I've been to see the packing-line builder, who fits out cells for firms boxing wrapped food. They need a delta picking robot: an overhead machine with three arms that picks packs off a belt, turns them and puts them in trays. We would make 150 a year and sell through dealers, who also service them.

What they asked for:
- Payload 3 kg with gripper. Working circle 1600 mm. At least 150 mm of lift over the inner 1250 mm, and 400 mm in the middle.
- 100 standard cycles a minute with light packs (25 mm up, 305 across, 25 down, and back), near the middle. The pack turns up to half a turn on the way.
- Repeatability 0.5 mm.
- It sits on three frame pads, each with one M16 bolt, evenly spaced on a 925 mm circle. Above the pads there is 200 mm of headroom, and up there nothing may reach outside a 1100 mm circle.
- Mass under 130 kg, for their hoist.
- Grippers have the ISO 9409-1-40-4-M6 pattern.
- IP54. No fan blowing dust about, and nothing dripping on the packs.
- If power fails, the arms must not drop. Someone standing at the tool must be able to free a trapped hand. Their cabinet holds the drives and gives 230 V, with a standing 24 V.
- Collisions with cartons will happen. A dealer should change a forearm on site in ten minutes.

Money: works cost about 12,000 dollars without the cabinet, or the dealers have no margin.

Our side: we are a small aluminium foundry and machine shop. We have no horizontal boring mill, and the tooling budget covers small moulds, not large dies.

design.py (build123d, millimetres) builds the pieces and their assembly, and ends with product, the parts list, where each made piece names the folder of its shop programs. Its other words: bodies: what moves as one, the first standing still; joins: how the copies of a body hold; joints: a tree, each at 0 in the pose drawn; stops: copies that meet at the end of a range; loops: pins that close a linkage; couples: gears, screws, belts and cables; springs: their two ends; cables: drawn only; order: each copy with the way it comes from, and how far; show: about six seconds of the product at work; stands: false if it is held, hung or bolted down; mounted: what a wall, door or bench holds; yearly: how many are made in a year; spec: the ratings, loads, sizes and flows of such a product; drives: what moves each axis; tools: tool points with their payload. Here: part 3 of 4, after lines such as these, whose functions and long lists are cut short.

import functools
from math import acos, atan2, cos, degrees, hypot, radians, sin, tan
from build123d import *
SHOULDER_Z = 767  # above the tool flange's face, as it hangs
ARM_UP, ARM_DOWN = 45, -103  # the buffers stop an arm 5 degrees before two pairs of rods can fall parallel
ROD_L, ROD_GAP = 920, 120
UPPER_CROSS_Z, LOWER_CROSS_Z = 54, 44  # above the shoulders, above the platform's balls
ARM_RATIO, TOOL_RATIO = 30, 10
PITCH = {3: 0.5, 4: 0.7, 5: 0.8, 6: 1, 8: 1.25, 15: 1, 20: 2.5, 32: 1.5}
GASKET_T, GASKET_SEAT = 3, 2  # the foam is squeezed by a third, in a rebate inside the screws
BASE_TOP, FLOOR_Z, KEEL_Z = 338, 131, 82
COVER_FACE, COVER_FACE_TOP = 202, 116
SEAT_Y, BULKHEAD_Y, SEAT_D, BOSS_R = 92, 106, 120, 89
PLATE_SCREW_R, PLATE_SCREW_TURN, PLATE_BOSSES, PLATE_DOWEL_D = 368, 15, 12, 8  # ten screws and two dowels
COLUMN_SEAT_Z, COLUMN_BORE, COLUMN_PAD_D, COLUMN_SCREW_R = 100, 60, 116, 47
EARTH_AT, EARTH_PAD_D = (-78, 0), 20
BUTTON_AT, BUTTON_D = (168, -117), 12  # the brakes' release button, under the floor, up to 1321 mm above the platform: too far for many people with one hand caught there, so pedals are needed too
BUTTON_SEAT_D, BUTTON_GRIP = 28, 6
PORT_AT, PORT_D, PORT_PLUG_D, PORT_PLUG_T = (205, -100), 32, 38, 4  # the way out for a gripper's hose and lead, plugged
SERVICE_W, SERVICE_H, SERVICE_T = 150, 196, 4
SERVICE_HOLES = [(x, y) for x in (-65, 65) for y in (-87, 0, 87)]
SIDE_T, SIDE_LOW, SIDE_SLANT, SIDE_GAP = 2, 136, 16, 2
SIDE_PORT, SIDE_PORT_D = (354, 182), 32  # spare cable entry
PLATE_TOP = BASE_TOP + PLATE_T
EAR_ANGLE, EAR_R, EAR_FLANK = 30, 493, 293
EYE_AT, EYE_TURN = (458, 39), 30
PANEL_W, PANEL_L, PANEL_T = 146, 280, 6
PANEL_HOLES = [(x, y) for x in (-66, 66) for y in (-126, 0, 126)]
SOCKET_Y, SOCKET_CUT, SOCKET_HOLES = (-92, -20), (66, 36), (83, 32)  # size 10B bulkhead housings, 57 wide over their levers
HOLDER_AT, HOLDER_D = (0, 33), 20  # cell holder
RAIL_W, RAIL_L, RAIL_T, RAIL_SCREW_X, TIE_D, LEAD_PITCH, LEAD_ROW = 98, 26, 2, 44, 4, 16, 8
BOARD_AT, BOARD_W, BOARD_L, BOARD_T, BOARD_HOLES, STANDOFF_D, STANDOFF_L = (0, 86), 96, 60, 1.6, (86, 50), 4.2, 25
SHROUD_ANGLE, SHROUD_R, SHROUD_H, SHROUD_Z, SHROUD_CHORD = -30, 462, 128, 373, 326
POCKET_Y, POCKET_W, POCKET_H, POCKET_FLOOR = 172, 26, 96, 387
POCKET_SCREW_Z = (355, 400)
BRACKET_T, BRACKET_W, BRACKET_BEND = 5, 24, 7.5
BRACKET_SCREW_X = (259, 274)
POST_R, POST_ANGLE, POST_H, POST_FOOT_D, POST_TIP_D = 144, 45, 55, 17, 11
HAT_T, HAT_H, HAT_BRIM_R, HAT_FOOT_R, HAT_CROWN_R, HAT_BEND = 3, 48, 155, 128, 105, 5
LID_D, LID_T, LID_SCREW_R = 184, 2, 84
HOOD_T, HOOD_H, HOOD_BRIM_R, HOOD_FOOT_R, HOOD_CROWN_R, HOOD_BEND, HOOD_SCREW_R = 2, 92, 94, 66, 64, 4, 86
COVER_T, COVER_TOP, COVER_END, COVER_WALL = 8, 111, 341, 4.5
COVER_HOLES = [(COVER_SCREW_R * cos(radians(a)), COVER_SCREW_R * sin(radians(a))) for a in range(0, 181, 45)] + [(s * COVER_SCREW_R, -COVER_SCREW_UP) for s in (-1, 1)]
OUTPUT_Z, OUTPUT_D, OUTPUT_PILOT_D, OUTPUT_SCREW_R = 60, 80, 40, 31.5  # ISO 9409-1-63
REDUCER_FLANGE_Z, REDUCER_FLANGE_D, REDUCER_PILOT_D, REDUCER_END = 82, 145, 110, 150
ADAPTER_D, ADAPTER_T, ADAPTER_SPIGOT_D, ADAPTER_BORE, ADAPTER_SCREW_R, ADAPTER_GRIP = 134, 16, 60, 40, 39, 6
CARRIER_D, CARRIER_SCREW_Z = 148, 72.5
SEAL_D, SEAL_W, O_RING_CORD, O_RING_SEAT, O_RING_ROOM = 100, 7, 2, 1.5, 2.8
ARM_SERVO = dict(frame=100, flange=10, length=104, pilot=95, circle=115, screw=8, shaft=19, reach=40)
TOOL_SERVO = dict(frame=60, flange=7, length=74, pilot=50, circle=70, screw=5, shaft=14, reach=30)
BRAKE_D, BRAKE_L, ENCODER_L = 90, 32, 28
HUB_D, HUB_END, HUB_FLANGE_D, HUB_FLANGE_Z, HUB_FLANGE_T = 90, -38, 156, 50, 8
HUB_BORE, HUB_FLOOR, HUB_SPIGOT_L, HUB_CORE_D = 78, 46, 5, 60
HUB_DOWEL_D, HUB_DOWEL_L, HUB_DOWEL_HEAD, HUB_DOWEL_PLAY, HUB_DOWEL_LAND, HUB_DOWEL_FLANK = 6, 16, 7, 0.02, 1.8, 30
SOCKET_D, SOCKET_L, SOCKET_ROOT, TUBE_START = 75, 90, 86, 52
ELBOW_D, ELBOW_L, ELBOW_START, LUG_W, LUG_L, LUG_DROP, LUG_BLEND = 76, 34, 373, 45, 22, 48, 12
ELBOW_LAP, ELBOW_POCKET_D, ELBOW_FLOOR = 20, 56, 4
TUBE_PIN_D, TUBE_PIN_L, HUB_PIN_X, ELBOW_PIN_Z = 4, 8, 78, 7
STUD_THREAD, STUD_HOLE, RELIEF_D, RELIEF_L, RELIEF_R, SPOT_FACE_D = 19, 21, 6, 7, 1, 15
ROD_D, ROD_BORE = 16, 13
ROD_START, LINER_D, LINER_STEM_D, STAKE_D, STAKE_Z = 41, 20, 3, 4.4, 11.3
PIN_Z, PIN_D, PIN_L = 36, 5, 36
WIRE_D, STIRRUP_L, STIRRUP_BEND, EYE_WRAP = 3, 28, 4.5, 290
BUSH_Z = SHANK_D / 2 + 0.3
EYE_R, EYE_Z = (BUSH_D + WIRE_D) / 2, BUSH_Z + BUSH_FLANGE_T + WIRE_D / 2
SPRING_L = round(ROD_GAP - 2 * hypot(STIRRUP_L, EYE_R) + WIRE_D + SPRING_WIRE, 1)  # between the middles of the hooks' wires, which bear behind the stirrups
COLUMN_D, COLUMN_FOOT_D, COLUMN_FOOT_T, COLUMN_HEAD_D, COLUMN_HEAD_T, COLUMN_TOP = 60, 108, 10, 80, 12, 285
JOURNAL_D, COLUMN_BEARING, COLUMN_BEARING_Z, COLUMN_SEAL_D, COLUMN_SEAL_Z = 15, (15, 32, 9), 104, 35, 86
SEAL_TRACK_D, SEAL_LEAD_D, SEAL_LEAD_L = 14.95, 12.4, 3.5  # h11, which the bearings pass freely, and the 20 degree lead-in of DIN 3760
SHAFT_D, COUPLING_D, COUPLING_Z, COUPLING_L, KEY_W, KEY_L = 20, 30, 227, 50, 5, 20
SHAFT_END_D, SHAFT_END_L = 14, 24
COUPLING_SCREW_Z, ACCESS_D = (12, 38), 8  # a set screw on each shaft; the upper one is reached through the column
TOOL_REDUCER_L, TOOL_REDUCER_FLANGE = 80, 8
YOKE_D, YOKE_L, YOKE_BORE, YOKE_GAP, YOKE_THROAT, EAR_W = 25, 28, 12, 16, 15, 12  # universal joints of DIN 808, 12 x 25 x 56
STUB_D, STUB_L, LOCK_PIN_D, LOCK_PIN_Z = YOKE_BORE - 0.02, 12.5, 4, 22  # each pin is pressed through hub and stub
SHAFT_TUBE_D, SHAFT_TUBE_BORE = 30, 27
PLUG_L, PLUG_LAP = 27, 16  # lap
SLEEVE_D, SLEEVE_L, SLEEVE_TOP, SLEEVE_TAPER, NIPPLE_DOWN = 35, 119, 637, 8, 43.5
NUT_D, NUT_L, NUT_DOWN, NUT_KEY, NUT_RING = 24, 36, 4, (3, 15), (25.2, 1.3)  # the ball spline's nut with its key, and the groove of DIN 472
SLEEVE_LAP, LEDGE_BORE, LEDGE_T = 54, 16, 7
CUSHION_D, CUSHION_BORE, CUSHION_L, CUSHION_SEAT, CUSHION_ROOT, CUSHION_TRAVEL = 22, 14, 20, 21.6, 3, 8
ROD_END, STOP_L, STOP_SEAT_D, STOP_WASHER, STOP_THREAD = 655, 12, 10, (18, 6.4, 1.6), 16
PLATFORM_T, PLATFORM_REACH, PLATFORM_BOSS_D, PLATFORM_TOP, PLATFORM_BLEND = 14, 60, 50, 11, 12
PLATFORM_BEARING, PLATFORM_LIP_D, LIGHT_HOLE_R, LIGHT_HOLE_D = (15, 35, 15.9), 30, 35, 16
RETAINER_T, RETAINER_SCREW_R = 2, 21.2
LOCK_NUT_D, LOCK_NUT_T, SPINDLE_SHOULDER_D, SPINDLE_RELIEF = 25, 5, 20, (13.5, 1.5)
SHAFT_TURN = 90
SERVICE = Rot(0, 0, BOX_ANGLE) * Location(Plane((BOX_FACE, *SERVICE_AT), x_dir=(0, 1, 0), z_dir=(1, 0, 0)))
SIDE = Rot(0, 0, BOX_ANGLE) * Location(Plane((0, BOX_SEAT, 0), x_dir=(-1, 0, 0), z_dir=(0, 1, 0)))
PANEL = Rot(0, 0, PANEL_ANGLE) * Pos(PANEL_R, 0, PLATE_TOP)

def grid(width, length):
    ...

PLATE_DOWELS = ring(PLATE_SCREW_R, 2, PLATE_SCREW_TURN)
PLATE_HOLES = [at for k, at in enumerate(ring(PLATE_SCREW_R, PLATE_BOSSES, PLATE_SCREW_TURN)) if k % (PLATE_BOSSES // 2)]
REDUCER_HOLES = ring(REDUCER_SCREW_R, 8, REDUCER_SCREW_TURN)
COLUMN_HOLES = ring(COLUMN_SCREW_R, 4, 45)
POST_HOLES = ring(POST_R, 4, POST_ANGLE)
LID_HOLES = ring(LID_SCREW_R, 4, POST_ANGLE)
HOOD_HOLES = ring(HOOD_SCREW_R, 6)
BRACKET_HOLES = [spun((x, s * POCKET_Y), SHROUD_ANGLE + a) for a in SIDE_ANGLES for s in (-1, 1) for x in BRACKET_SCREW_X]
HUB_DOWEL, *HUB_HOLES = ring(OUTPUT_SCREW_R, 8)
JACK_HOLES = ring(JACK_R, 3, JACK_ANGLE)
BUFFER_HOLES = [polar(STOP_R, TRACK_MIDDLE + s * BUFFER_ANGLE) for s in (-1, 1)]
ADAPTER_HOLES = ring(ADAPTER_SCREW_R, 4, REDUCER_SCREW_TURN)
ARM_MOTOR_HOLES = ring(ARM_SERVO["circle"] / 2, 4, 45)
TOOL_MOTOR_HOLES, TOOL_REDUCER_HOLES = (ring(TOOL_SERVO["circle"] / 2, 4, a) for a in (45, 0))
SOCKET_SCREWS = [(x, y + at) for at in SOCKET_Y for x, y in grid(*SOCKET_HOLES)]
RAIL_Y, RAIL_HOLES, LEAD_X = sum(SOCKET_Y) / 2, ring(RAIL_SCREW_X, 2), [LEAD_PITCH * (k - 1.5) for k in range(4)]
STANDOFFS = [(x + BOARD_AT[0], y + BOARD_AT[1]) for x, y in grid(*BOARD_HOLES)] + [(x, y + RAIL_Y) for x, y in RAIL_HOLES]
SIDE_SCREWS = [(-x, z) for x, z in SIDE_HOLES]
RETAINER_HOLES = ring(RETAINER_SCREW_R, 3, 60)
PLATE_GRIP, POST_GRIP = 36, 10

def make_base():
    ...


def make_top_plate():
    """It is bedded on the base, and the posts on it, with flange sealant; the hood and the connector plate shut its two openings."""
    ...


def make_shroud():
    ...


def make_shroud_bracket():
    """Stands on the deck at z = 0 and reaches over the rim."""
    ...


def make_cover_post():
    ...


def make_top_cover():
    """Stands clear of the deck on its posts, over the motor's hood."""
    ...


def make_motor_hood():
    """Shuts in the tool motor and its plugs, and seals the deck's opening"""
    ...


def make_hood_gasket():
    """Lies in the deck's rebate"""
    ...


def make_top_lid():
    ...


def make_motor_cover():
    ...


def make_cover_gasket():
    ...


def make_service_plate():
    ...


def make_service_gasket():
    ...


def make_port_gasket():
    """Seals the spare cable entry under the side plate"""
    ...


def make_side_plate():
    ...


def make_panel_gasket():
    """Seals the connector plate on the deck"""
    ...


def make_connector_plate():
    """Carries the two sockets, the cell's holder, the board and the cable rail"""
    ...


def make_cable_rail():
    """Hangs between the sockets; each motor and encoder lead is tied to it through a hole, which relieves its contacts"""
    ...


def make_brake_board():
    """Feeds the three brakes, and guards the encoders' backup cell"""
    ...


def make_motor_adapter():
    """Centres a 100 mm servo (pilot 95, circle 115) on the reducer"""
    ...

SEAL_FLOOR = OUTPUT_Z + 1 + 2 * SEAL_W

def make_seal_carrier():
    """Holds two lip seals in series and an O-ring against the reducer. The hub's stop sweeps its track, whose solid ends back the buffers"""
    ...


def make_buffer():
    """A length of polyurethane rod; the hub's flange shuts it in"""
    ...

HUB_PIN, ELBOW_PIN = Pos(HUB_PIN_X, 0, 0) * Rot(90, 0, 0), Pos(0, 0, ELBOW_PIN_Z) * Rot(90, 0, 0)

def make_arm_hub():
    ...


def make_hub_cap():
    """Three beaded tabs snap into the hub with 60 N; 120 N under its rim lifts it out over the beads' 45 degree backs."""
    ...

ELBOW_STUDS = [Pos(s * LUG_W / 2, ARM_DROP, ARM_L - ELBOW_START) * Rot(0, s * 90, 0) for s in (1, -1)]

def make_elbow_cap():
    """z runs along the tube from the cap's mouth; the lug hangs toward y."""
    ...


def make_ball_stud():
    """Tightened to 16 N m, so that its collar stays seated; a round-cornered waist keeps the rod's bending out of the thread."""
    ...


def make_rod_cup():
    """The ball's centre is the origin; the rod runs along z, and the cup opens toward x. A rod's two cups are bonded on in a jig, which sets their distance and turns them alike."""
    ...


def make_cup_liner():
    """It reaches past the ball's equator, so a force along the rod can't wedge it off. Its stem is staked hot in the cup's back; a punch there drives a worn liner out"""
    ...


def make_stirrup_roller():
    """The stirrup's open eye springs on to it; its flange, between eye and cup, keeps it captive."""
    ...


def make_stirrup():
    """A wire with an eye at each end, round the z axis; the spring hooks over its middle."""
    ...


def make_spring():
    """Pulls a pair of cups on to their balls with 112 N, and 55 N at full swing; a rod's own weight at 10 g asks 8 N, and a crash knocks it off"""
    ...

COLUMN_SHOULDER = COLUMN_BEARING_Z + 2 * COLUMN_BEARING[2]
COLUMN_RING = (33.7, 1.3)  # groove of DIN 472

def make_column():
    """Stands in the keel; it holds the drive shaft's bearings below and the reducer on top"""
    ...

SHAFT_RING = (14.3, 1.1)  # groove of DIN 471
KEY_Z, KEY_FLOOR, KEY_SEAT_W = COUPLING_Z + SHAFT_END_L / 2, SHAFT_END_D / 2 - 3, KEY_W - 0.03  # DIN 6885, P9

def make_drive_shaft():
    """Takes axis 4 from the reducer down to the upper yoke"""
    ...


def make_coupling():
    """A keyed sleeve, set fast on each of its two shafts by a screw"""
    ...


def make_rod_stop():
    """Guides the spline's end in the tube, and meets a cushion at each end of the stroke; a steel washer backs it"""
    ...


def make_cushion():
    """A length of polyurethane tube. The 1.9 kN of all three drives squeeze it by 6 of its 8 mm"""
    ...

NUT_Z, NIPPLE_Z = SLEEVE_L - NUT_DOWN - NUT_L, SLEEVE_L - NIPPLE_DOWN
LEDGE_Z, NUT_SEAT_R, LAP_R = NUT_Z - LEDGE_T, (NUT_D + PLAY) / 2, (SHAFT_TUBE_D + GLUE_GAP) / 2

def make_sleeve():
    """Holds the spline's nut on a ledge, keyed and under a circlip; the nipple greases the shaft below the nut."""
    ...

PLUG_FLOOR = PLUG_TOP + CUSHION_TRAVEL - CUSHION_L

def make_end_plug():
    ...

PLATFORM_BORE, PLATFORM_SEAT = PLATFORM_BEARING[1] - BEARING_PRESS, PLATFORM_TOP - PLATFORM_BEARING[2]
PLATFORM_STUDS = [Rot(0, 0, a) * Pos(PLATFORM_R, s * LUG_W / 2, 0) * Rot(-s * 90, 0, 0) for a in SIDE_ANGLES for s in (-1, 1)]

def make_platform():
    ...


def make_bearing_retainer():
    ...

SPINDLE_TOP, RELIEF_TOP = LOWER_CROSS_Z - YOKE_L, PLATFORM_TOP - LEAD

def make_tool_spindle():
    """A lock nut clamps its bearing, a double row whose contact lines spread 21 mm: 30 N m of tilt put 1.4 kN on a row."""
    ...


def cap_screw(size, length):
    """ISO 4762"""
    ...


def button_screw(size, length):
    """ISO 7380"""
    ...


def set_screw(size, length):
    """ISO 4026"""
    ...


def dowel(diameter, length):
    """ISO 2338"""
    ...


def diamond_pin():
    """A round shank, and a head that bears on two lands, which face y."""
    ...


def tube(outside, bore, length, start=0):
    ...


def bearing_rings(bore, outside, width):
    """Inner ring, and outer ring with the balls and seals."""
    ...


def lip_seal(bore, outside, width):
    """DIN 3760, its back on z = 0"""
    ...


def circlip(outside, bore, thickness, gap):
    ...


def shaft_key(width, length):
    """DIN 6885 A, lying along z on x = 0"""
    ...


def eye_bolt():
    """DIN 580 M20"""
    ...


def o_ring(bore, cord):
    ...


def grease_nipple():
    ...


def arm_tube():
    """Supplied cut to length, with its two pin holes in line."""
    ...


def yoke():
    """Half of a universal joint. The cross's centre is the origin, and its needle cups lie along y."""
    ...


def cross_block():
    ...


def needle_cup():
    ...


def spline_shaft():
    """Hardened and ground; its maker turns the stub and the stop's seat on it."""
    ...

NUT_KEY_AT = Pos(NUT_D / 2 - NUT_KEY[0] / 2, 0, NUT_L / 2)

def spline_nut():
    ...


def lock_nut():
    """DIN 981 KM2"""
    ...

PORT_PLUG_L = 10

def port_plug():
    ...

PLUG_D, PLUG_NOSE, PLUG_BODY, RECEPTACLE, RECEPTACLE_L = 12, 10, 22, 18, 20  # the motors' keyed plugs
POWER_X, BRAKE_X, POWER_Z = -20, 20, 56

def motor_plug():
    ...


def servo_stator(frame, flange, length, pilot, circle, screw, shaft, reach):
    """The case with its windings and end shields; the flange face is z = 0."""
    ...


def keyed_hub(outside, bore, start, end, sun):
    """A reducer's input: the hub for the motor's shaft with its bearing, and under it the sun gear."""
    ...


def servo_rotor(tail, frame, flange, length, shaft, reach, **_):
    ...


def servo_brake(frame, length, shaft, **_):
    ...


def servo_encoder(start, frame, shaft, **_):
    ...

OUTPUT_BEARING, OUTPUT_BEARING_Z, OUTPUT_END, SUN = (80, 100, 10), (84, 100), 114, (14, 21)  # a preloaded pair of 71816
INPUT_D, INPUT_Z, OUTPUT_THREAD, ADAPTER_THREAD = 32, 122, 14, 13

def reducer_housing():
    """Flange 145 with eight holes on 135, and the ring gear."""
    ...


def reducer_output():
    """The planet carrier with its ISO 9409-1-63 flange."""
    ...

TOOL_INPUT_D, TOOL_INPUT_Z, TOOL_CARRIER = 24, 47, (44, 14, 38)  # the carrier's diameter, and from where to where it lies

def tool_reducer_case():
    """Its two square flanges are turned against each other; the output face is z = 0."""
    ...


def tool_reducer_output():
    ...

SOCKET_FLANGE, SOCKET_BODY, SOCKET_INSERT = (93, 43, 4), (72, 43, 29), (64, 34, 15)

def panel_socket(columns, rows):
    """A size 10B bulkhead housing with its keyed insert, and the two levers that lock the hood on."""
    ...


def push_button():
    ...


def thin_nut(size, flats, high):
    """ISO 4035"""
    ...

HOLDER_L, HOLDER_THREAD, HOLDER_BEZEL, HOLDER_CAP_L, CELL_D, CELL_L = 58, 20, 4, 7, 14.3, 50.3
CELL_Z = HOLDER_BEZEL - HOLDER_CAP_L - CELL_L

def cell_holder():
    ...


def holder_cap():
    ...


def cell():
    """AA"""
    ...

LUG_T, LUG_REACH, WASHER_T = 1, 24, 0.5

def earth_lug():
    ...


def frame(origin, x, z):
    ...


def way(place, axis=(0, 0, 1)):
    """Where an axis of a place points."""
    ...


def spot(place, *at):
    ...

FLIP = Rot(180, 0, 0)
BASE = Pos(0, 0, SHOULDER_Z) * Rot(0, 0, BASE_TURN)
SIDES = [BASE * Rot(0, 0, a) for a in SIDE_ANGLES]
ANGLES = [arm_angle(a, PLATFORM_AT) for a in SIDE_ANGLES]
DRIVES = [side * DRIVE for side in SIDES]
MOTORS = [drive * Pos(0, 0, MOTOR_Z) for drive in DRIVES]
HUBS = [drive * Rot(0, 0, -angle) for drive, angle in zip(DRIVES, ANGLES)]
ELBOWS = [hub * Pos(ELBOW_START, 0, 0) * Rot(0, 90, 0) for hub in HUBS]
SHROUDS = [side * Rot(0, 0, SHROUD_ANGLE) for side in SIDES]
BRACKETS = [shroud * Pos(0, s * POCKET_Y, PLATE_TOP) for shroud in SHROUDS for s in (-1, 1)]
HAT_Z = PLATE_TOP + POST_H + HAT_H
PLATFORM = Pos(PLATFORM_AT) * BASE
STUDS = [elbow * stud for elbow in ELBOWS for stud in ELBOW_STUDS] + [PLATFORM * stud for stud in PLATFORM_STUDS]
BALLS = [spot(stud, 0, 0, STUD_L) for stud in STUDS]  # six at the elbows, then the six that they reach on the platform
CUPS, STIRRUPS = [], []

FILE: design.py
for k, (stud, ball) in enumerate(zip(STUDS, BALLS)):
    along, inward = (BALLS[(k + 6) % 12] - ball).normalized(), -way(stud)
    CUPS.append(frame(ball, inward - along * inward.dot(along), along))
    STIRRUPS.append(frame(ball + along * PIN_Z, inward, along.cross(inward)) * Rot(0, 0, -degrees(atan2(EYE_R, STIRRUP_L))))
SPRINGS = [frame(spot(CUPS[k], 0, 0, PIN_Z) - way(STUDS[k]) * (ROD_GAP - SPRING_L) / 2, way(STUDS[k]).cross(way(STIRRUPS[k])), -way(STUDS[k])) for k in range(0, 12, 2)]

# The shaft's two inner yokes are in phase: both pins lie along INNER_PIN.
UPPER_CROSS, LOWER_CROSS = spot(BASE, 0, 0, UPPER_CROSS_Z), spot(PLATFORM, 0, 0, LOWER_CROSS_Z)
SHAFT_WAY, SHAFT_SPAN = (LOWER_CROSS - UPPER_CROSS).normalized(), (LOWER_CROSS - UPPER_CROSS).length
OUTER_PIN = Vector(1, 0, 0)
INNER_PIN = OUTER_PIN.cross(SHAFT_WAY).normalized()
YOKES = [frame(at, pin.cross(z), z) for at, pin, z in ((UPPER_CROSS, OUTER_PIN, Vector(0, 0, 1)), (UPPER_CROSS, INNER_PIN, SHAFT_WAY), (LOWER_CROSS, INNER_PIN, -SHAFT_WAY), (LOWER_CROSS, OUTER_PIN, Vector(0, 0, -1)))]
CROSSES = [frame(at, OUTER_PIN, OUTER_PIN.cross(INNER_PIN)) for at in (UPPER_CROSS, LOWER_CROSS)]
NEEDLE_CUPS = [half * Rot(s * 90, 0, 0) for half in YOKES for s in (-1, 1)]
SHAFT = Pos(0, 0, SHOULDER_Z) * Rot(0, 0, SHAFT_TURN)
SPINDLE_AT = Pos(PLATFORM.position) * Rot(0, 0, SHAFT_TURN)
SLEEVE_FOOT = SLEEVE_TOP - SLEEVE_L
SLEEVE_AT = YOKES[2] * Pos(0, 0, SLEEVE_FOOT) * Rot(0, 0, 0 if way(YOKES[2], (1, 0, 0)).X < 0 else 180)
NUT_AT, NIPPLE = SLEEVE_AT * Pos(0, 0, NUT_Z), SLEEVE_AT * Pos(-SLEEVE_D / 2, 0, NIPPLE_Z) * Rot(0, -90, 0)
SHAFT_TUBE_L = SLEEVE_FOOT + SLEEVE_LAP - YOKE_L - PLUG_L
SPAN_MIN, SPAN_MAX = ROD_END + YOKE_L + PLUG_FLOOR + CUSHION_L, ROD_END - STOP_L + SLEEVE_FOOT + LEDGE_Z - CUSHION_L
TOOL_REDUCER = SHAFT * Pos(0, 0, COLUMN_TOP)
TOOL_CASE = BASE * Pos(0, 0, COLUMN_TOP)
TOOL_MOTOR = TOOL_CASE * Pos(0, 0, TOOL_REDUCER_L)
PANEL_AT = BASE * PANEL
BOARD, RAIL = (PANEL_AT * Pos(*at, PANEL_T - STANDOFF_L) * FLIP for at in (BOARD_AT, (0, RAIL_Y)))
HOLDER = PANEL_AT * Pos(*HOLDER_AT, PANEL_T)
BUTTON, PORT = (BASE * Pos(*at, FLOOR_Z) * FLIP for at in (BUTTON_AT, PORT_AT))
TUBE_PINS = [at * Pos(0, 0, outside / 2 - TUBE_PIN_L) for hub, elbow in zip(HUBS, ELBOWS) for at, outside in ((hub * HUB_PIN, SOCKET_D - 0.5), (elbow * ELBOW_PIN, ELBOW_D - 0.2))]
TUBE_L = ELBOW_START + ELBOW_LAP - TUBE_START
ARM_ENCODER_Z = ARM_SERVO["length"] + BRAKE_L
# Power, brake and encoder plugs of the three arm motors, then power and encoder of the tool's
PLUGS = [motor * Pos(x, -(ARM_SERVO["frame"] + RECEPTACLE) / 2, z) for motor in MOTORS for x, z in ((POWER_X, POWER_Z), (BRAKE_X, ARM_SERVO["length"]), (0, ARM_ENCODER_Z - 12))]
PLUGS += [TOOL_MOTOR * Pos(x, -(TOOL_SERVO["frame"] + RECEPTACLE) / 2, z) for x, z in ((POWER_X, POWER_Z), (0, TOOL_SERVO["length"] - 12))]


def placed(piece, places):
    return [place * piece for place in places]


def on(places, holes, z=0, turn=Location()):
    """A place at each hole of each frame."""
    return [place * Pos(x, y, z) * turn for place in places for x, y in holes]


if __name__ == "__main__":
    across = Rot(90, 0, 0)
    column_inner, column_outer = bearing_rings(*COLUMN_BEARING)
    spindle_inner, spindle_outer = bearing_rings(*PLATFORM_BEARING)
    column_bearings = [Pos(0, 0, COLUMN_BEARING_Z + k * COLUMN_BEARING[2]) for k in (0, 1)]
    assembly = Compound(children=[
        BASE * make_base(),  # Base-1
        BASE * make_top_plate(),  # Top plate-1

        *placed(cap_screw(8, 50), on([BASE], PLATE_HOLES, BASE_TOP + PLATE_GRIP)),  # Top plate screw
        *placed(dowel(PLATE_DOWEL_D, 24), on([BASE], PLATE_DOWELS, BASE_TOP - 14)),  # Top plate dowel
        *placed(eye_bolt(), [side * Rot(0, 0, EAR_ANGLE) * Pos(*EYE_AT, PLATE_TOP) * Rot(0, 0, EYE_TURN) for side in SIDES]),  # Eye bolt
        *placed(make_shroud(), [shroud * Pos(0, 0, SHROUD_Z) for shroud in SHROUDS]),  # Shroud
        *placed(make_shroud_bracket(), BRACKETS),  # Shroud bracket
        *placed(cap_screw(6, 16), on(BRACKETS, [(x, 0) for x in BRACKET_SCREW_X], BRACKET_T)),  # Bracket screw
        *placed(button_screw(5, 10), [bracket * Pos(POCKET_FLOOR, 0, z - PLATE_TOP) * Rot(0, 90, 0) for bracket in BRACKETS for z in POCKET_SCREW_Z]),  # Shroud screw
        *placed(make_cover_post(), on([BASE], POST_HOLES, PLATE_TOP)),  # Cover post
        *placed(cap_screw(6, 20), on([BASE], POST_HOLES, PLATE_TOP - POST_GRIP, FLIP)),  # Post screw
        BASE * Pos(0, 0, PLATE_TOP - GASKET_SEAT) * make_hood_gasket(),  # Hood gasket-1
        BASE * Pos(0, 0, PLATE_TOP + HOOD_H) * FLIP * make_motor_hood(),  # Motor hood-1
        *placed(button_screw(5, 10), on([BASE], HOOD_HOLES, PLATE_TOP + HOOD_T)),  # Hood screw
        BASE * Pos(0, 0, HAT_Z) * FLIP * make_top_cover(),  # Top cover-1
        *placed(button_screw(5, 12), on([BASE], POST_HOLES, PLATE_TOP + POST_H + HAT_T)),  # Top cover screw
        BASE * Pos(0, 0, HAT_Z) * make_top_lid(),  # Top lid-1
        *placed(cap_screw(3, 5), on([BASE], LID_HOLES, HAT_Z + LID_T)),  # Lid screw
        *placed(make_cover_gasket(), [drive * Pos(0, 0, COVER_FACE) for drive in DRIVES]),  # Cover gasket
        *placed(make_motor_cover(), DRIVES),  # Motor cover
        *placed(button_screw(5, 16), on(DRIVES, COVER_HOLES, COVER_FACE + COVER_T)),  # Cover screw
        *placed(make_service_gasket(), [side * SERVICE * Pos(0, 0, -GASKET_SEAT) for side in SIDES]),  # Service gasket
        *placed(make_service_plate(), [side * SERVICE for side in SIDES]),  # Service plate
        *placed(button_screw(5, 12), on([side * SERVICE for side in SIDES], SERVICE_HOLES, SERVICE_T)),  # Service screw
        *placed(make_port_gasket(), [side * SIDE * Pos(-SIDE_PORT[0], SIDE_PORT[1], -GASKET_SEAT) for side in SIDES]),  # Port gasket
        *placed(make_side_plate(), [side * SIDE for side in SIDES]),  # Side plate
        *placed(button_screw(4, 8), on([side * SIDE for side in SIDES], SIDE_SCREWS, SIDE_T)),  # Side screw
        PORT * port_plug(),  # Port plug-1
        # connectors and board
        PANEL_AT * Pos(0, 0, -GASKET_SEAT) * make_panel_gasket(),  # Panel gasket-1
        PANEL_AT * make_connector_plate(),  # Connector plate-1
        *placed(button_screw(5, 16), on([PANEL_AT], PANEL_HOLES, PANEL_T)),  # Connector plate screw
        PANEL_AT * Pos(0, SOCKET_Y[0], PANEL_T) * panel_socket(6, 3),  # Power socket-1
        PANEL_AT * Pos(0, SOCKET_Y[1], PANEL_T) * panel_socket(7, 6),  # Feedback socket-1
        *placed(cap_screw(4, 10), on([PANEL_AT], SOCKET_SCREWS, PANEL_T + SOCKET_FLANGE[2])),  # Socket screw
        BUTTON * push_button(),  # Release button-1
        BASE * Pos(*BUTTON_AT, FLOOR_Z + BUTTON_GRIP) * thin_nut(BUTTON_D, 18, 6),  # Button nut-1
        HOLDER * cell_holder(),  # Cell holder-1
        PANEL_AT * Pos(*HOLDER_AT, -10) * thin_nut(HOLDER_D, 30, 10),  # Holder nut-1
        HOLDER * Pos(0, 0, CELL_Z) * cell(),  # Cell-1
        HOLDER * Pos(0, 0, HOLDER_BEZEL) * holder_cap(),  # Holder cap-1
        *placed(tube(STANDOFF_D, 3, STANDOFF_L), on([PANEL_AT], STANDOFFS, PANEL_T, FLIP)),  # Standoff
        BOARD * make_brake_board(),  # Brake board-1
        RAIL * make_cable_rail(),  # Cable rail-1
        *placed(cap_screw(3, 8), on([BOARD], [(x, -y) for x, y in grid(*BOARD_HOLES)], BOARD_T) + on([RAIL], RAIL_HOLES, RAIL_T)),  # Standoff screw
        BASE * Pos(*EARTH_AT, COLUMN_SEAT_Z) * earth_lug(),  # Earth lug-1
        BASE * Pos(*EARTH_AT, COLUMN_SEAT_Z + LUG_T) * tube(12, 6.4, WASHER_T),  # Earth washer-1
        BASE * Pos(*EARTH_AT, COLUMN_SEAT_Z + LUG_T + WASHER_T) * cap_screw(6, 10),  # Earth screw-1
        *placed(motor_plug(), PLUGS),  # Motor plug
        # shoulder drives
        *placed(reducer_housing(), DRIVES),  # Arm reducer housing
        *placed(tube(OUTPUT_BEARING[1], OUTPUT_BEARING[0], OUTPUT_BEARING[2]), [drive * Pos(0, 0, z) for drive in DRIVES for z in OUTPUT_BEARING_Z]),  # Output bearing
        *placed(reducer_output(), HUBS),  # Arm reducer output
        *placed(keyed_hub(INPUT_D, ARM_SERVO["shaft"], INPUT_Z, REDUCER_END, SUN), DRIVES),  # Arm reducer sun
        *placed(make_seal_carrier(), DRIVES),  # Seal carrier
        *placed(lip_seal(OUTPUT_D, SEAL_D, SEAL_W), [drive * Pos(0, 0, SEAL_FLOOR - k * SEAL_W) for drive in DRIVES for k in (1, 2)]),  # Output seal
        *placed(o_ring(REDUCER_PILOT_D, O_RING_CORD), [drive * Pos(0, 0, REDUCER_FLANGE_Z - O_RING_SEAT / 2) for drive in DRIVES]),  # Carrier O-ring
        *placed(make_buffer(), on(DRIVES, BUFFER_HOLES, OUTPUT_Z)),  # Buffer
        *placed(cap_screw(5, 30), on(DRIVES, REDUCER_HOLES, CARRIER_SCREW_Z, FLIP)),  # Reducer screw
        *placed(make_motor_adapter(), [drive * Pos(0, 0, REDUCER_END) for drive in DRIVES]),  # Motor adapter
        *placed(cap_screw(6, 16), on(DRIVES, ADAPTER_HOLES, REDUCER_END + ADAPTER_GRIP)),  # Adapter screw
        *placed(servo_stator(**ARM_SERVO), MOTORS),  # Arm motor stator
        *placed(servo_rotor(BRAKE_L + 12, **ARM_SERVO), MOTORS),  # Arm motor rotor
        *placed(servo_brake(**ARM_SERVO), MOTORS),  # Arm brake
        *placed(servo_encoder(ARM_ENCODER_Z, **ARM_SERVO), MOTORS),  # Arm encoder
        *placed(cap_screw(8, 25), on(MOTORS, ARM_MOTOR_HOLES, ARM_SERVO["flange"])),  # Arm motor screw
        # upper arms
        *placed(make_arm_hub(), HUBS),  # Arm hub
        *placed(diamond_pin(), on(HUBS, [HUB_DOWEL], OUTPUT_Z + HUB_DOWEL_HEAD - HUB_DOWEL_L)),  # Hub dowel
        *placed(cap_screw(6, 25), on(HUBS, HUB_HOLES, HUB_FLOOR, FLIP)),  # Hub screw
        *placed(set_screw(8, 8), on(HUBS, JACK_HOLES, HUB_FLANGE_Z, FLIP)),  # Jacking screw
        *placed(make_hub_cap(), [hub * Pos(0, 0, HUB_END) for hub in HUBS]),  # Hub cap
        *placed(arm_tube(), [hub * Pos(TUBE_START, 0, 0) * Rot(0, 90, 0) for hub in HUBS]),  # Arm tube
        *placed(make_elbow_cap(), ELBOWS),  # Elbow cap
        *placed(dowel(TUBE_PIN_D, TUBE_PIN_L), TUBE_PINS),  # Tube pin
        # forearms
        *placed(make_ball_stud(), STUDS),  # Ball stud
        *placed(tube(ROD_D, ROD_BORE, ROD_L - 2 * ROD_START), [cup * Pos(0, 0, ROD_START) for cup in CUPS[:6]]),  # Forearm rod
        *placed(make_rod_cup(), CUPS),  # Rod cup
        *placed(make_cup_liner(), [cup * Rot(0, -90, 0) for cup in CUPS]),  # Cup liner
        *placed(dowel(PIN_D, PIN_L), [cup * Pos(0, PIN_L / 2, PIN_Z) * across for cup in CUPS]),  # Roller pin
        *placed(make_stirrup(), STIRRUPS),  # Stirrup
        *placed(make_stirrup_roller(), [stirrup * turn * Pos(0, 0, BUSH_Z) for stirrup in STIRRUPS for turn in (Location(), FLIP)]),  # Stirrup roller
        *placed(make_spring(), SPRINGS),  # Spring
        # axis 4
        BASE * make_column(),  # Column-1
        *placed(cap_screw(6, 20), on([BASE], COLUMN_HOLES, COLUMN_SEAT_Z + COLUMN_FOOT_T)),  # Column screw
        *placed(column_outer, [BASE * at for at in column_bearings]),  # Column bearing outer ring
        *placed(column_inner, [SHAFT * at for at in column_bearings]),  # Column bearing inner ring
        BASE * Pos(0, 0, COLUMN_BEARING_Z - 1.2) * circlip(COLUMN_RING[0], 27, 1.2, 6),  # Bore circlip-1
        SHAFT * Pos(0, 0, COLUMN_BEARING_Z - 1) * circlip(19, SHAFT_RING[0], 1, 3),  # Shaft circlip-1
        BASE * Pos(0, 0, COLUMN_SEAL_Z) * lip_seal(SEAL_TRACK_D, COLUMN_SEAL_D, SEAL_W),  # Shaft seal-1
        SHAFT * make_drive_shaft(),  # Drive shaft-1
        SHAFT * Pos(KEY_FLOOR, 0, KEY_Z) * shaft_key(KEY_W, KEY_L),  # Key-1
        SHAFT * Pos(0, 0, COUPLING_Z) * make_coupling(),  # Coupling-1
        *placed(set_screw(5, 8), [SHAFT * Pos(-SHAFT_END_D / 2 + 0.01 - 8, 0, COUPLING_Z + z) * Rot(0, -90, 0) for z in COUPLING_SCREW_Z]),  # Coupling screw
        TOOL_CASE * tool_reducer_case(),  # Tool reducer housing-1
        TOOL_REDUCER * tool_reducer_output(),  # Tool reducer output-1
        TOOL_CASE * keyed_hub(TOOL_INPUT_D, TOOL_SERVO["shaft"], TOOL_INPUT_Z, TOOL_REDUCER_L - 5, (8, 21)),  # Tool reducer sun-1
        *placed(cap_screw(5, 16), on([TOOL_CASE], TOOL_REDUCER_HOLES, TOOL_REDUCER_FLANGE)),  # Tool reducer screw
        TOOL_MOTOR * servo_stator(**TOOL_SERVO),  # Tool motor stator-1
        TOOL_MOTOR * servo_rotor(12, **TOOL_SERVO),  # Tool motor rotor-1
        TOOL_MOTOR * servo_encoder(TOOL_SERVO["length"], **TOOL_SERVO),  # Tool encoder-1
        *placed(cap_screw(5, 16), on([TOOL_MOTOR], TOOL_MOTOR_HOLES, TOOL_SERVO["flange"])),  # Tool motor screw
        # telescopic shaft
        *placed(yoke(), YOKES),  # Yoke
        *placed(cross_block(), CROSSES),  # Cross block
        *placed(needle_cup(), NEEDLE_CUPS),  # Needle cup
        *placed(dowel(LOCK_PIN_D, 24), [half * Pos(0, 12, LOCK_PIN_Z) * across for half in YOKES]),  # Lock pin
        YOKES[1] * spline_shaft(),  # Spline shaft-1
        NUT_AT * spline_nut(),  # Spline nut-1
        NUT_AT * NUT_KEY_AT * shaft_key(*NUT_KEY),  # Nut key-1
        NUT_AT * Pos(0, 0, NUT_L) * circlip(NUT_RING[0], 20, 1.2, 5),  # Nut circlip-1
        YOKES[1] * Pos(0, 0, ROD_END - STOP_L) * make_rod_stop(),  # Rod stop-1
        YOKES[1] * Pos(0, 0, ROD_END - STOP_WASHER[2]) * tube(*STOP_WASHER),  # Stop washer-1
        YOKES[1] * Pos(0, 0, ROD_END) * cap_screw(6, 16),  # Stop screw-1
        SLEEVE_AT * make_sleeve(),  # Sleeve-1
        *placed(make_cushion(), [SLEEVE_AT * Pos(0, 0, LEDGE_Z - CUSHION_L), YOKES[2] * Pos(0, 0, YOKE_L + PLUG_FLOOR)]),  # Cushion
        NIPPLE * grease_nipple(),  # Grease nipple-1
        YOKES[2] * Pos(0, 0, YOKE_L + PLUG_L) * tube(SHAFT_TUBE_D, SHAFT_TUBE_BORE, SHAFT_TUBE_L),  # Shaft tube-1
        YOKES[2] * Pos(0, 0, YOKE_L) * make_end_plug(),  # End plug-1
        # platform
        PLATFORM * make_platform(),  # Platform-1
        PLATFORM * Pos(0, 0, PLATFORM_SEAT) * spindle_outer,  # Spindle bearing outer ring-1
        SPINDLE_AT * Pos(0, 0, PLATFORM_SEAT) * spindle_inner,  # Spindle bearing inner ring-1
        SPINDLE_AT * Pos(0, 0, PLATFORM_TOP) * lock_nut(),  # Spindle nut-1
        PLATFORM * Pos(0, 0, PLATFORM_TOP) * make_bearing_retainer(),  # Bearing retainer-1
        *placed(cap_screw(3, 8), on([PLATFORM], RETAINER_HOLES, PLATFORM_TOP + RETAINER_T)),  # Retainer screw
        SPINDLE_AT * make_tool_spindle(),  # Tool spindle-1
    ])


# ---------------------------------------------------------------- the product

def made(material, finish, **more):
    return {"material": material, "finish": finish, **more}


def unit(name, finish, grams, material="steel", **more):
    return {"bought": name, "finish": finish, "material": material, "grams": grams, **more}


def thread(size, place, length, male=False, pitch=None):
    """A thread that runs from a place down its z."""
    return {"male": male, "d": size, "pitch": pitch or PITCH[size], "from": list(place.position), "to": list(spot(place, 0, 0, -length))}


def some(name, first, count=1):
    return [f"{name}-{first + k + 1}" for k in range(count)]


def nth(name, k, count=1):
    """The copies that belong to the k-th of several like assemblies."""
    return some(name, k * count, count)


def one(name, k=0):
    return f"{name}-{k + 1}"


CAST, BAR, HARD_BAR, SHEET, STAINLESS, ACETAL = "aluminium A356", "aluminium 6061-T6", "aluminium 7075-T6", "aluminium 5052-H32", "stainless steel 304", "acetal (POM)"
# The castings are heat treated to T6 before they are machined
TEMPERED = "stainless steel 420"  # bought quenched and tempered, 600 MPa yield
BRACKET_STEEL = "structural steel S355"
SPONGE = "foam"  # closed-cell EPDM, self-adhesive on one side
WHITE, GREY, DARK, BLACK = "#f0f0f0 paint", "#68696b paint", "#3a3a3c paint", "#1c1c1e paint"
MADE = {
    "Base": made(CAST, WHITE), "Top plate": made(CAST, DARK), "Shroud": made(CAST, WHITE), "Shroud bracket": made(BRACKET_STEEL, "zinc steel"),
    "Cover post": made(BAR, "#58585a anodised aluminium"), "Top cover": made(SHEET, WHITE), "Top lid": made(SHEET, WHITE),
    "Motor hood": made(SHEET, "aluminium"), "Hood gasket": made(SPONGE, "black rubber"), "Panel gasket": made(SPONGE, "black rubber"),
    "Motor cover": made(CAST, GREY), "Cover gasket": made(SPONGE, "black rubber"), "Service plate": made(SHEET, GREY), "Service gasket": made(SPONGE, "black rubber"),
    "Port gasket": made(SPONGE, "black rubber"), "Side plate": made(SHEET, WHITE), "Connector plate": made(SHEET, "aluminium"), "Cable rail": made(SHEET, "aluminium"), "Brake board": made("FR4", "green plastic"),
    "Seal carrier": made(BAR, "black anodised aluminium"), "Motor adapter": made(BAR, "aluminium"), "Arm hub": made(CAST, BLACK), "Hub cap": made(ACETAL, "#2a2a2c plastic"),
    "Buffer": made("TPU", "#c89a30 plastic"), "Cushion": made("TPU", "#c89a30 plastic"),  # polyurethane of 90 Shore A
    "Elbow cap": made(BAR, "#242426 anodised aluminium", threads=[thread(8, at, STUD_HOLE) for at in ELBOW_STUDS]),
    "Ball stud": made(TEMPERED, "stainless steel", threads=[thread(8, Pos(0, 0, -RELIEF_L), STUD_THREAD - RELIEF_L, True)]),
    "Rod cup": made(HARD_BAR, "#4a4a4c anodised aluminium"), "Cup liner": made(ACETAL, "#4a4a4c plastic", set=True), "Stirrup roller": made(ACETAL, "#4a4a4c plastic"),
    "Stirrup": made("stainless spring steel 301", "blackened steel"),
    "Spring": made(STAINLESS, "stainless steel"),
    "Column": made(BAR, "aluminium"), "Drive shaft": made(STAINLESS, "stainless steel"), "Coupling": made("steel C45", "blackened steel"),
    "Rod stop": made(ACETAL, "white plastic"), "Sleeve": made(BAR, "#38383a anodised aluminium"), "End plug": made(HARD_BAR, "aluminium"),
    "Platform": made(HARD_BAR, "aluminium", threads=[thread(8, at, STUD_HOLE) for at in PLATFORM_STUDS]), "Bearing retainer": made(SHEET, "aluminium"),
    "Tool spindle": made(STAINLESS, "stainless steel", threads=[thread(JOURNAL_D, Pos(0, 0, SPINDLE_TOP), SPINDLE_TOP - RELIEF_TOP, True)]),
}
STANDARD = {
    "Top plate screw": "ISO4762 M8x50", "Top plate dowel": "ISO2338 8x24", "Bracket screw": "ISO4762 M6x16", "Shroud screw": "ISO7380 M5x10", "Post screw": "ISO4762 M6x20", "Top cover screw": "ISO7380 M5x12", "Lid screw": "ISO4762 M3x5",
    "Cover screw": "ISO7380 M5x16", "Service screw": "ISO7380 M5x12", "Side screw": "ISO7380 M4x8", "Connector plate screw": "ISO7380 M5x16", "Socket screw": "ISO4762 M4x10", "Button nut": "ISO4035 M12x1", "Holder nut": "ISO4035 M20x1.5",
    "Hood screw": "ISO7380 M5x10", "Standoff": "STANDOFF M3x25", "Standoff screw": "ISO4762 M3x8", "Earth washer": "DIN137 M6", "Earth screw": "ISO4762 M6x10", "Reducer screw": "ISO4762 M5x30", "Adapter screw": "ISO4762 M6x16", "Arm motor screw": "ISO4762 M8x25",
    "Hub screw": "ISO4762 M6x25", "Jacking screw": "ISO4026 M8x8", "Roller pin": "ISO2338 5x36", "Column screw": "ISO4762 M6x20",
    "Column bearing outer ring": "BEARING 6002", "Column bearing inner ring": "BEARING 6002", "Coupling screw": "ISO4026 M5x8", "Tool reducer screw": "ISO4762 M5x16", "Tool motor screw": "ISO4762 M5x16",
    "Tube pin": "ISO2338 4x8", "Lock pin": "ISO2338 4x24", "Stop screw": "ISO4762 M6x16", "Retainer screw": "ISO4762 M3x8",
}
ARM_REDUCER = "two-stage planetary reducer 30:1, 110 frame, flange output, 300 N m peak"
ARM_MOTOR = "AC servo motor 1 kW 230 V 3000 rpm 3.18 N m, 100 frame, with 24 V brake, absolute encoder and PTC thermal protector"
TOOL_GEAR = "planetary reducer 10:1, 60 frame"
TOOL_DRIVE = "AC servo motor 200 W 230 V 3000 rpm 0.64 N m, 60 frame, with absolute encoder and PTC thermal protector"
CELL_HOLDER = "sealed panel holder for one AA cell, M20x1.5, with screw cap"
UNIVERSAL_JOINT = "precision universal joint DIN 808, 12x25x56, stainless, sealed needle bearings, no backlash, 50 degrees, 22 N m"
BALL_SPLINE = f"ball spline 13, stainless, preloaded, nut 24x36 sealed on top, 21 N m dynamic, 39 static, shaft {ROD_END - YOKE_L + STUB_L - STOP_WASHER[2]:.0f} long with turned ends"
SPINDLE_BEARING = "double-row angular contact ball bearing 3202-2RS, 15x35x15.9, reduced clearance, 5.1 kN static"
CARBON = "carbon fibre"
UNITS = {
    "Arm reducer housing": unit(ARM_REDUCER, "blackened steel", 3600, threads=[thread(6, at, ADAPTER_THREAD) for at in on([Location()], ADAPTER_HOLES, REDUCER_END)]),
    "Output bearing": unit(ARM_REDUCER, "steel", 150),
    "Arm reducer output": unit(ARM_REDUCER, "steel", 1700, threads=[thread(6, at, OUTPUT_THREAD) for at in on([Location()], HUB_HOLES, OUTPUT_Z, FLIP)]),
    "Arm reducer sun": unit(ARM_REDUCER, "steel", 140),
    "Arm motor stator": unit(ARM_MOTOR, "black paint", 2700), "Arm motor rotor": unit(ARM_MOTOR, "steel", 1100), "Arm brake": unit(ARM_MOTOR, "#505052 paint", 750), "Arm encoder": unit(ARM_MOTOR, "#b02018 plastic", 150),
    "Tool reducer housing": unit(TOOL_GEAR, "aluminium", 650, threads=[thread(5, at, 12) for at in on([Location()], TOOL_MOTOR_HOLES, TOOL_REDUCER_L)]),
    "Tool reducer output": unit(TOOL_GEAR, "steel", 300), "Tool reducer sun": unit(TOOL_GEAR, "steel", 70),
    "Tool motor stator": unit(TOOL_DRIVE, "black paint", 600), "Tool motor rotor": unit(TOOL_DRIVE, "steel", 260), "Tool encoder": unit(TOOL_DRIVE, "#b02018 plastic", 60),
    "Output seal": unit("lip seal DIN 3760 80x100x7 FKM", "#5a3a28 rubber", 30, "rubber FKM"), "Shaft seal": unit("lip seal DIN 3760 15x35x7 FKM", "#5a3a28 rubber", 6, "rubber FKM"),
    "Carrier O-ring": {"bought": "ORING 110x2", "finish": "#5a3a28 rubber", "material": "rubber FKM"},
    "Eye bolt": unit("eye bolt DIN 580 M20", "#58585a steel", 450, threads=[thread(20, Location(), 30, True)]),
    "Arm tube": unit(f"carbon fibre tube 68x63, {TUBE_L} long, drilled", "#4c4c4e plastic", 275, CARBON),
    "Forearm rod": unit(f"carbon fibre tube 16x13, {ROD_L - 2 * ROD_START} long", "#141416 plastic", 90, CARBON),
    "Shaft tube": unit(f"carbon fibre tube 30x27, {SHAFT_TUBE_L} long", "#6a6a6c plastic", 108, CARBON),
    "Bore circlip": unit("circlip DIN 472 32x1.2", "blackened steel", 2, "spring steel", flexible=True), "Shaft circlip": unit("circlip DIN 471 15x1", "blackened steel", 1, "spring steel", flexible=True),
    "Hub dowel": unit("diamond locating pin 6x16, hardened, shank m6, head f6", "stainless steel", 3, TEMPERED),
    "Key": unit("parallel key DIN 6885 A 5x5x20", "steel", 4), "Nut key": unit("parallel key DIN 6885 A 3x3x15", "steel", 1),
    "Yoke": unit(UNIVERSAL_JOINT, "stainless steel", 48, TEMPERED), "Cross block": unit(UNIVERSAL_JOINT, "stainless steel", 12, TEMPERED), "Needle cup": unit(UNIVERSAL_JOINT, "stainless steel", 2, TEMPERED),
    "Spline shaft": unit(BALL_SPLINE, "#78787a steel", 630, TEMPERED, threads=[thread(6, Pos(0, 0, ROD_END - STOP_WASHER[2]), STOP_THREAD)]), "Spline nut": unit(BALL_SPLINE, "stainless steel", 60, TEMPERED),
    "Nut circlip": unit("circlip DIN 472 24x1.2", "stainless steel", 1, "stainless spring steel 301", flexible=True), "Stop washer": unit("washer DIN 9021 M6", "stainless steel", 3, STAINLESS),
    "Spindle bearing outer ring": unit(SPINDLE_BEARING, "steel", 45), "Spindle bearing inner ring": unit(SPINDLE_BEARING, "steel", 22),
    "Spindle nut": unit("lock nut DIN 981 KM2, M15x1", "stainless steel", 10, STAINLESS, threads=[thread(JOURNAL_D, Pos(0, 0, LOCK_NUT_T), LOCK_NUT_T)]),

    "Port plug": unit("blanking plug M32x1.5 with O-ring", "#38383a plastic", 12, "PA6", threads=[thread(PORT_D, Location(), PORT_PLUG_L, True)]),
    "Grease nipple": unit("grease nipple M5", "steel", 2, threads=[thread(5, Location(), 4, True)]),
    "Power socket": unit("sealed bulkhead socket size 10B with two levers, 18 poles and earth, 16 A 500 V", "#9a9c9e paint", 190, "aluminium"),
    "Feedback socket": unit("sealed bulkhead socket size 10B with two levers, 42 poles, screened", "#9a9c9e paint", 190, "aluminium"),
    "Release button": unit("sealed push button M12, changeover, 24 V 3 A", "stainless steel", 12, threads=[thread(12, Location(), 14, True, 1)]),
    "Cell holder": unit(CELL_HOLDER, "black plastic", 14, "PA6-GF30 V0", threads=[thread(HOLDER_D, Location(), HOLDER_THREAD, True, 1.5), thread(16, Pos(0, 0, HOLDER_BEZEL), HOLDER_BEZEL + HOLDER_CAP_L, pitch=1)]),
    "Holder cap": unit(CELL_HOLDER, "black plastic", 5, "PA6-GF30 V0", threads=[thread(16, Location(), HOLDER_CAP_L, True, 1)]),
    "Cell": {"bought": "CELL AA", "finish": "#6a4a9a plastic"},  # a lithium ER14505 of that size, 3.6 V, 2.6 Ah: 450 days with the cabinet off
    "Motor plug": unit("keyed motor plug, 20 A peak 250 V", "black plastic", 12, "PA6"),
    "Earth lug": unit("ring terminal M6, 2.5 mm2", "tin", 2, "copper"),
}

ARMS, RODS, ENDS, LINKS = range(3), range(6), range(12), range(6)
ARM = [f"arm {k + 1}" for k in ARMS]
AXIS = [f"axis {k + 1}" for k in ARMS]
ROD = [f"rod {k // 2 + 1}{'ab'[k % 2]}" for k in RODS]
LINK = [f"{('upper', 'lower')[k // 3]} spring {k % 3 + 1}" for k in LINKS]


def pinned(k):
    """A yoke with its needle cups and its lock pin."""
    return [one("Yoke", k), one("Lock pin", k), *nth("Needle cup", k, 2)]


def universal_joint(k):
    return [*nth("Yoke", k, 2), one("Cross block", k), *nth("Needle cup", k, 4)]


bodies = {"base": ["Base-1"]}
for k in ARMS:
    bodies[ARM[k]] = [one(n, k) for n in ("Arm reducer output", "Arm hub", "Hub dowel", "Hub cap", "Arm tube", "Elbow cap")] + nth("Hub screw", k, 7) + nth("Jacking screw", k, 3) + nth("Ball stud", k, 2) + nth("Tube pin", k, 2)
    bodies[f"rotor {k + 1}"] = [one("Arm motor rotor", k), one("Arm reducer sun", k)]
for k in RODS:
    bodies[ROD[k]] = [one("Forearm rod", k)] + [one(n, end) for end in (k, k + 6) for n in ("Rod cup", "Cup liner", "Roller pin")]
for k in LINKS:  # a spring and its two stirrups are hooked together; they move as one
    bodies[LINK[k]] = [one("Spring", k)] + nth("Stirrup", k, 2) + nth("Stirrup roller", k, 4)
bodies |= {
    "platform": ["Platform-1", "Bearing retainer-1", "Spindle bearing outer ring-1", *some("Retainer screw", 0, 3), *some("Ball stud", 6, 6)],
    "rotor 4": ["Tool motor rotor-1", "Tool reducer sun-1"],
    "drive shaft": ["Drive shaft-1", "Tool reducer output-1", "Coupling-1", *some("Coupling screw", 0, 2), "Key-1", "Shaft circlip-1", *some("Column bearing inner ring", 0, 2), *pinned(0)],
    "upper cross": ["Cross block-1"],
    "inner shaft": ["Spline shaft-1", "Rod stop-1", "Stop washer-1", "Stop screw-1", *pinned(1)],
    "outer shaft": ["Shaft tube-1", "Sleeve-1", "Spline nut-1", "Nut key-1", "Nut circlip-1", "Grease nipple-1", "End plug-1", *some("Cushion", 0, 2), *pinned(2)],
    "lower cross": ["Cross block-2"],
    "spindle": ["Tool spindle-1", "Spindle bearing inner ring-1", "Spindle nut-1", *pinned(3)],
}


def locked(screws, into):
    """Screws that are set with medium thread locker; those of the reducers and the column, in the base, get it too"""
    return [[screw, into, "glue"] for screw in screws]


joins = [[standoff, "Connector plate-1", "press"] for standoff in some("Standoff", 0, len(STANDOFFS))] + [[pin, "Base-1", "press"] for pin in some("Top plate dowel", 0, 2)]
joins += [[gasket, "Top plate-1", "glue"] for gasket in ("Hood gasket-1", "Panel gasket-1")]
# The locker also seals the threads that pass through the deck and the connector plate.
joins += locked(some("Bracket screw", 0, len(BRACKET_HOLES)), "Top plate-1") + locked(some("Socket screw", 0, len(SOCKET_SCREWS)), "Connector plate-1")
joins += [[one("Standoff screw", k), one("Standoff", k), "glue"] for k in range(len(STANDOFFS))]
# The plugs are pushed home and held by their locking rings
joins += [[one("Motor plug", k), socket, "press"] for k, socket in enumerate([one(n, k) for k in ARMS for n in ("Arm motor stator", "Arm brake", "Arm encoder")] + ["Tool motor stator-1", "Tool encoder-1"])]
for k in ARMS:
    joins += [[one(n, k), "Base-1", "glue"] for n in ("Cover gasket", "Service gasket", "Port gasket")]
    joins += [[piece, one("Seal carrier", k), "press"] for piece in nth("Output seal", k, 2) + nth("Buffer", k, 2)]
    joins += [[one("Hub dowel", k), one("Arm hub", k), "press"], [one("Hub cap", k), one("Arm hub", k), "snap"]]
    for pin, socket in zip(nth("Tube pin", k, 2), ("Arm hub", "Elbow cap")):
        joins += [[one("Arm tube", k), one(socket, k), "glue"], [pin, one(socket, k), "press"]]
    joins += locked(nth("Adapter screw", k, 4), one("Arm reducer housing", k)) + locked(nth("Arm motor screw", k, 4), one("Motor adapter", k))
    joins += locked(nth("Hub screw", k, 7), one("Arm reducer output", k)) + locked(nth("Jacking screw", k, 3), one("Arm hub", k)) + locked(nth("Ball stud", k, 2), one("Elbow cap", k))
joins += locked(some("Tool reducer screw", 0, 4), "Column-1") + locked(some("Tool motor screw", 0, 4), "Tool reducer housing-1")
joins += locked(some("Coupling screw", 0, 2), "Coupling-1") + locked(some("Ball stud", 6, 6) + some("Retainer screw", 0, 3), "Platform-1")
joins += locked(["Stop screw-1"], "Spline shaft-1") + locked(["Spindle nut-1"], "Tool spindle-1")
for k in ENDS:
    joins += [[one("Forearm rod", k % 6), one("Rod cup", k), "glue"], [one("Cup liner", k), one("Rod cup", k), "stake"], [one("Roller pin", k), one("Rod cup", k), "press"]]
    joins += [[roller, one("Stirrup", k), "press"] for roller in nth("Stirrup roller", k, 2)]  # sprung in, and captive on the pin
for k in (0, 1):
    joins += [[one("Column bearing outer ring", k), "Column-1", "press"], [one("Column bearing inner ring", k), "Drive shaft-1", "press"]]
for k, stub in enumerate(("Drive shaft-1", "Spline shaft-1", "End plug-1", "Tool spindle-1")):
    joins += [[one("Lock pin", k), piece, "press"] for piece in (one("Yoke", k), stub)]
joins += [["Spindle bearing outer ring-1", "Platform-1", "press"], ["Spindle bearing inner ring-1", "Tool spindle-1", "press"], ["Shaft seal-1", "Column-1", "press"], ["Key-1", "Drive shaft-1", "press"],
          ["Shaft tube-1", "Sleeve-1", "glue"], ["Shaft tube-1", "End plug-1", "glue"], ["Spline nut-1", "Sleeve-1", "glue"], ["Nut key-1", "Spline nut-1", "press"],
          ["Cushion-1", "Sleeve-1", "press"], ["Cushion-2", "End plug-1", "press"], ["Bore circlip-1", "Column-1", "snap"], ["Shaft circlip-1", "Drive shaft-1", "snap"], ["Nut circlip-1", "Sleeve-1", "snap"]]


def hinge(name, parent, child, at, axis, **more):
    return {"name": name, "type": "hinge", "on": parent, "moves": child, "at": at, "axis": axis, **more}


Z = Vector(0, 0, 1)
joints, loops, couples, drives, springs = [], [], [], [], []
for k in ARMS:
    # An arm has its whole range while the other two stand 35 degrees down; the controller keeps the shaft within its stroke, and the balls within their swing.
    others = {AXIS[j]: -35 - ANGLES[j] for j in ARMS if j != k}
    joints += [hinge(AXIS[k], "base", ARM[k], spot(DRIVES[k], 0, 0, SEAT_Y), -way(DRIVES[k]), range=[ARM_DOWN - ANGLES[k], ARM_UP - ANGLES[k]], after=others),
               hinge(f"motor {k + 1}", "base", f"rotor {k + 1}", MOTORS[k].position, -way(DRIVES[k]))]
    couples.append({"follows": f"motor {k + 1}", "drive": AXIS[k], "ratio": ARM_RATIO, "between": [one("Arm reducer sun", k), one("Arm reducer output", k)], "unit": True})
    drives.append({"joint": AXIS[k], "by": [one("Arm motor stator", k), one("Arm motor rotor", k)], "rated": 90, "peak": 270, "speed": 600, "brake": True})
for k in RODS:
    joints.append({"name": f"elbow {ROD[k][-2:]}", "type": "ball", "on": ARM[k // 2], "moves": ROD[k], "at": BALLS[k], "axis": way(STUDS[k])})
joints.append({"name": "wrist", "type": "ball", "on": ROD[0], "moves": "platform", "at": BALLS[6], "axis": way(STUDS[6])})
loops += [{"between": [ROD[k], "platform"], "type": "ball", "at": BALLS[k + 6]} for k in RODS[1:]]
for k in LINKS:
    joints.append(hinge(f"{LINK[k]} rollers", ROD[2 * k % 6], LINK[k], STIRRUPS[2 * k].position, way(STIRRUPS[2 * k])))
    # Each of the far stirrup's two rollers bears on the pin, so that the rod can't twist.
    loops += [{"between": [LINK[k], ROD[2 * k % 6 + 1]], "at": spot(STIRRUPS[2 * k + 1], 0, 0, s * EYE_Z), "axis": way(STIRRUPS[2 * k + 1])} for s in (-1, 1)]
    springs.append({"copy": one("Spring", k), "from": [LINK[k], SPRINGS[k].position], "to": [LINK[k], spot(SPRINGS[k], 0, 0, SPRING_L)]})
joints += [
    hinge("axis 4", "base", "drive shaft", spot(BASE, 0, 0, COLUMN_SHOULDER), Z, range=[-360, 360]),
    hinge("motor 4", "base", "rotor 4", TOOL_MOTOR.position, Z),
    hinge("upper outer pin", "drive shaft", "upper cross", UPPER_CROSS, OUTER_PIN),
    hinge("upper inner pin", "upper cross", "inner shaft", UPPER_CROSS, INNER_PIN),
    {"name": "telescope", "type": "slide", "on": "inner shaft", "moves": "outer shaft", "at": spot(NUT_AT, 0, 0, NUT_L / 2), "axis": SHAFT_WAY, "range": [SPAN_MIN - SHAFT_SPAN, SPAN_MAX - SHAFT_SPAN]},
    hinge("tool", "platform", "spindle", PLATFORM.position, Z),
    hinge("lower outer pin", "spindle", "lower cross", LOWER_CROSS, OUTER_PIN),
]
loops += [{"between": ["lower cross", "outer shaft"], "at": LOWER_CROSS + INNER_PIN * s * YOKE_GAP / 2, "axis": INNER_PIN} for s in (-1, 1)]  # the two trunnions
couples.append({"follows": "motor 4", "drive": "axis 4", "ratio": TOOL_RATIO, "between": ["Tool reducer sun-1", "Tool reducer output-1"], "unit": True})
drives.append({"joint": "axis 4", "by": ["Tool motor stator-1", "Tool motor rotor-1"], "rated": 6, "peak": 18, "speed": 1800, "brake": False})


def put(names, source=None, travel=0, **more):
    step = {"put": [names] if isinstance(names, str) else names, **more}
    return step if source is None else {**step, "from": source, "travel": travel}


def group(name, *steps):
    return {"group": name, "steps": list(steps)}


def each(names, sources, travel):
    return [put(name, source, travel) for name, source in zip(names, sources)]


def outward(arm):
    """Square to a pair of rods, away from the shaft."""
    pin = way(STIRRUPS[2 * arm])
    return pin if pin.dot(way(SIDES[arm], (1, 0, -1))) > 0 else -pin


order = [put("Base-1"), put("Release button-1", -Z, 30), put("Button nut-1", Z, 220), put("Port plug-1", -Z, 20)]
for k, drive in enumerate(DRIVES):
    v = way(drive)
    order += [
        put([one(n, k) for n in ("Arm reducer housing", "Arm reducer output", "Arm reducer sun")] + nth("Output bearing", k, 2), -v, 110),
        group(f"carrier {k + 1}", put(one("Seal carrier", k)), *(put(seal, -v, 30) for seal in nth("Output seal", k, 2)), put(nth("Buffer", k, 2), -v, 20), put(one("Carrier O-ring", k), v, 10)),
        put(f"@carrier {k + 1}", -v, 50), put(nth("Reducer screw", k, 8), -v, 60),
        put(one("Motor adapter", k), v, 70), put(nth("Adapter screw", k, 4), v, 70),
        group(f"motor {k + 1}", put([one(n, k) for n in ("Arm motor stator", "Arm motor rotor", "Arm brake", "Arm encoder")]), put(nth("Motor plug", k, 3), path=[-v * 10, -v * 10 + Z * 40])),
        put(f"@motor {k + 1}", v, 100), put(nth("Arm motor screw", k, 4), v, 180),
    ]
key_way = way(SHAFT, (1, 0, 0))
order += [
    group("column", put("Column-1"),
          group("drive shaft", put("Drive shaft-1"), put("Key-1", key_way, 15), put("Coupling-1", Z, 30), put("Coupling screw-1", -key_way, 15)), put("@drive shaft", Z, 220),
          *(put([one("Column bearing outer ring", k), one("Column bearing inner ring", k)], -Z, 60) for k in (1, 0)),
          put("Shaft circlip-1", -Z, 40), put("Bore circlip-1", -Z, 40), put("Shaft seal-1", -Z, 35)),
    put("@column", Z, 300), put(some("Column screw", 0, 4), Z, 270), put("Earth lug-1", Z, 250), put("Earth washer-1", Z, 250), put("Earth screw-1", Z, 260),
    put(["Tool reducer housing-1", "Tool reducer output-1", "Tool reducer sun-1"], Z, 100), put(some("Tool reducer screw", 0, 4), Z, 100), put("Coupling screw-2", -key_way, 40),
    put(["Tool motor stator-1", "Tool motor rotor-1", "Tool encoder-1"], Z, 50), put(some("Tool motor screw", 0, 4), Z, 120),
    put(some("Motor plug", 9, 2), path=[-Z * 10, -Z * 10 + way(BASE, (0, -30, 0))]),
    group("top plate", put("Top plate-1"), put(some("Cover post", 0, 4), Z, 20), put(some("Post screw", 0, 4), -Z, 60)),
    put(some("Top plate dowel", 0, 2), Z, 30), put("@top plate", Z, 140), put(some("Top plate screw", 0, len(PLATE_HOLES)), Z, 70), put(some("Eye bolt", 0, 3), Z, 40),
    group("panel", put("Connector plate-1"), put(some("Standoff", 0, len(STANDOFFS)), Z, 30), put(["Power socket-1", "Feedback socket-1"], Z, 30), put(some("Socket screw", 0, 8), Z, 40),
          put("Cell holder-1", Z, 65), put("Holder nut-1", -Z, 60),
          put(["Brake board-1", "Cable rail-1"], -Z, 40), put(some("Standoff screw", 0, len(STANDOFFS)), -Z, 40)),
    put(["Hood gasket-1", "Panel gasket-1"], Z, 100), put("Motor hood-1", Z, 100), put(some("Hood screw", 0, len(HOOD_HOLES)), Z, 110),
    put("@panel", Z, 120), put(some("Connector plate screw", 0, 6), Z, 30), put("Cell-1", Z, 70), put("Holder cap-1", Z, 20),
    put("Top cover-1", Z, 50), put(some("Top cover screw", 0, 4), Z, 30), put("Top lid-1", Z, 20), put(some("Lid screw", 0, 4), Z, 20),
]
for k, side in enumerate(SIDES):
    v, front, flank = way(DRIVES[k]), way(side * SERVICE), way(side * SIDE)
    order += [put(one("Cover gasket", k), v, 170), put(one("Motor cover", k), v, 170), put(nth("Cover screw", k, 7), v, 160),
              put(one("Port gasket", k), flank, 30), put(one("Side plate", k), flank, 30), put(nth("Side screw", k, 4), flank, 30),
              put(one("Service gasket", k), front, 100), put(one("Service plate", k), front, 100), put(nth("Service screw", k, 6), front, 100)]
order += [put(some("Shroud bracket", 0, 6), Z, 60), put(some("Bracket screw", 0, 12), Z, 50)]
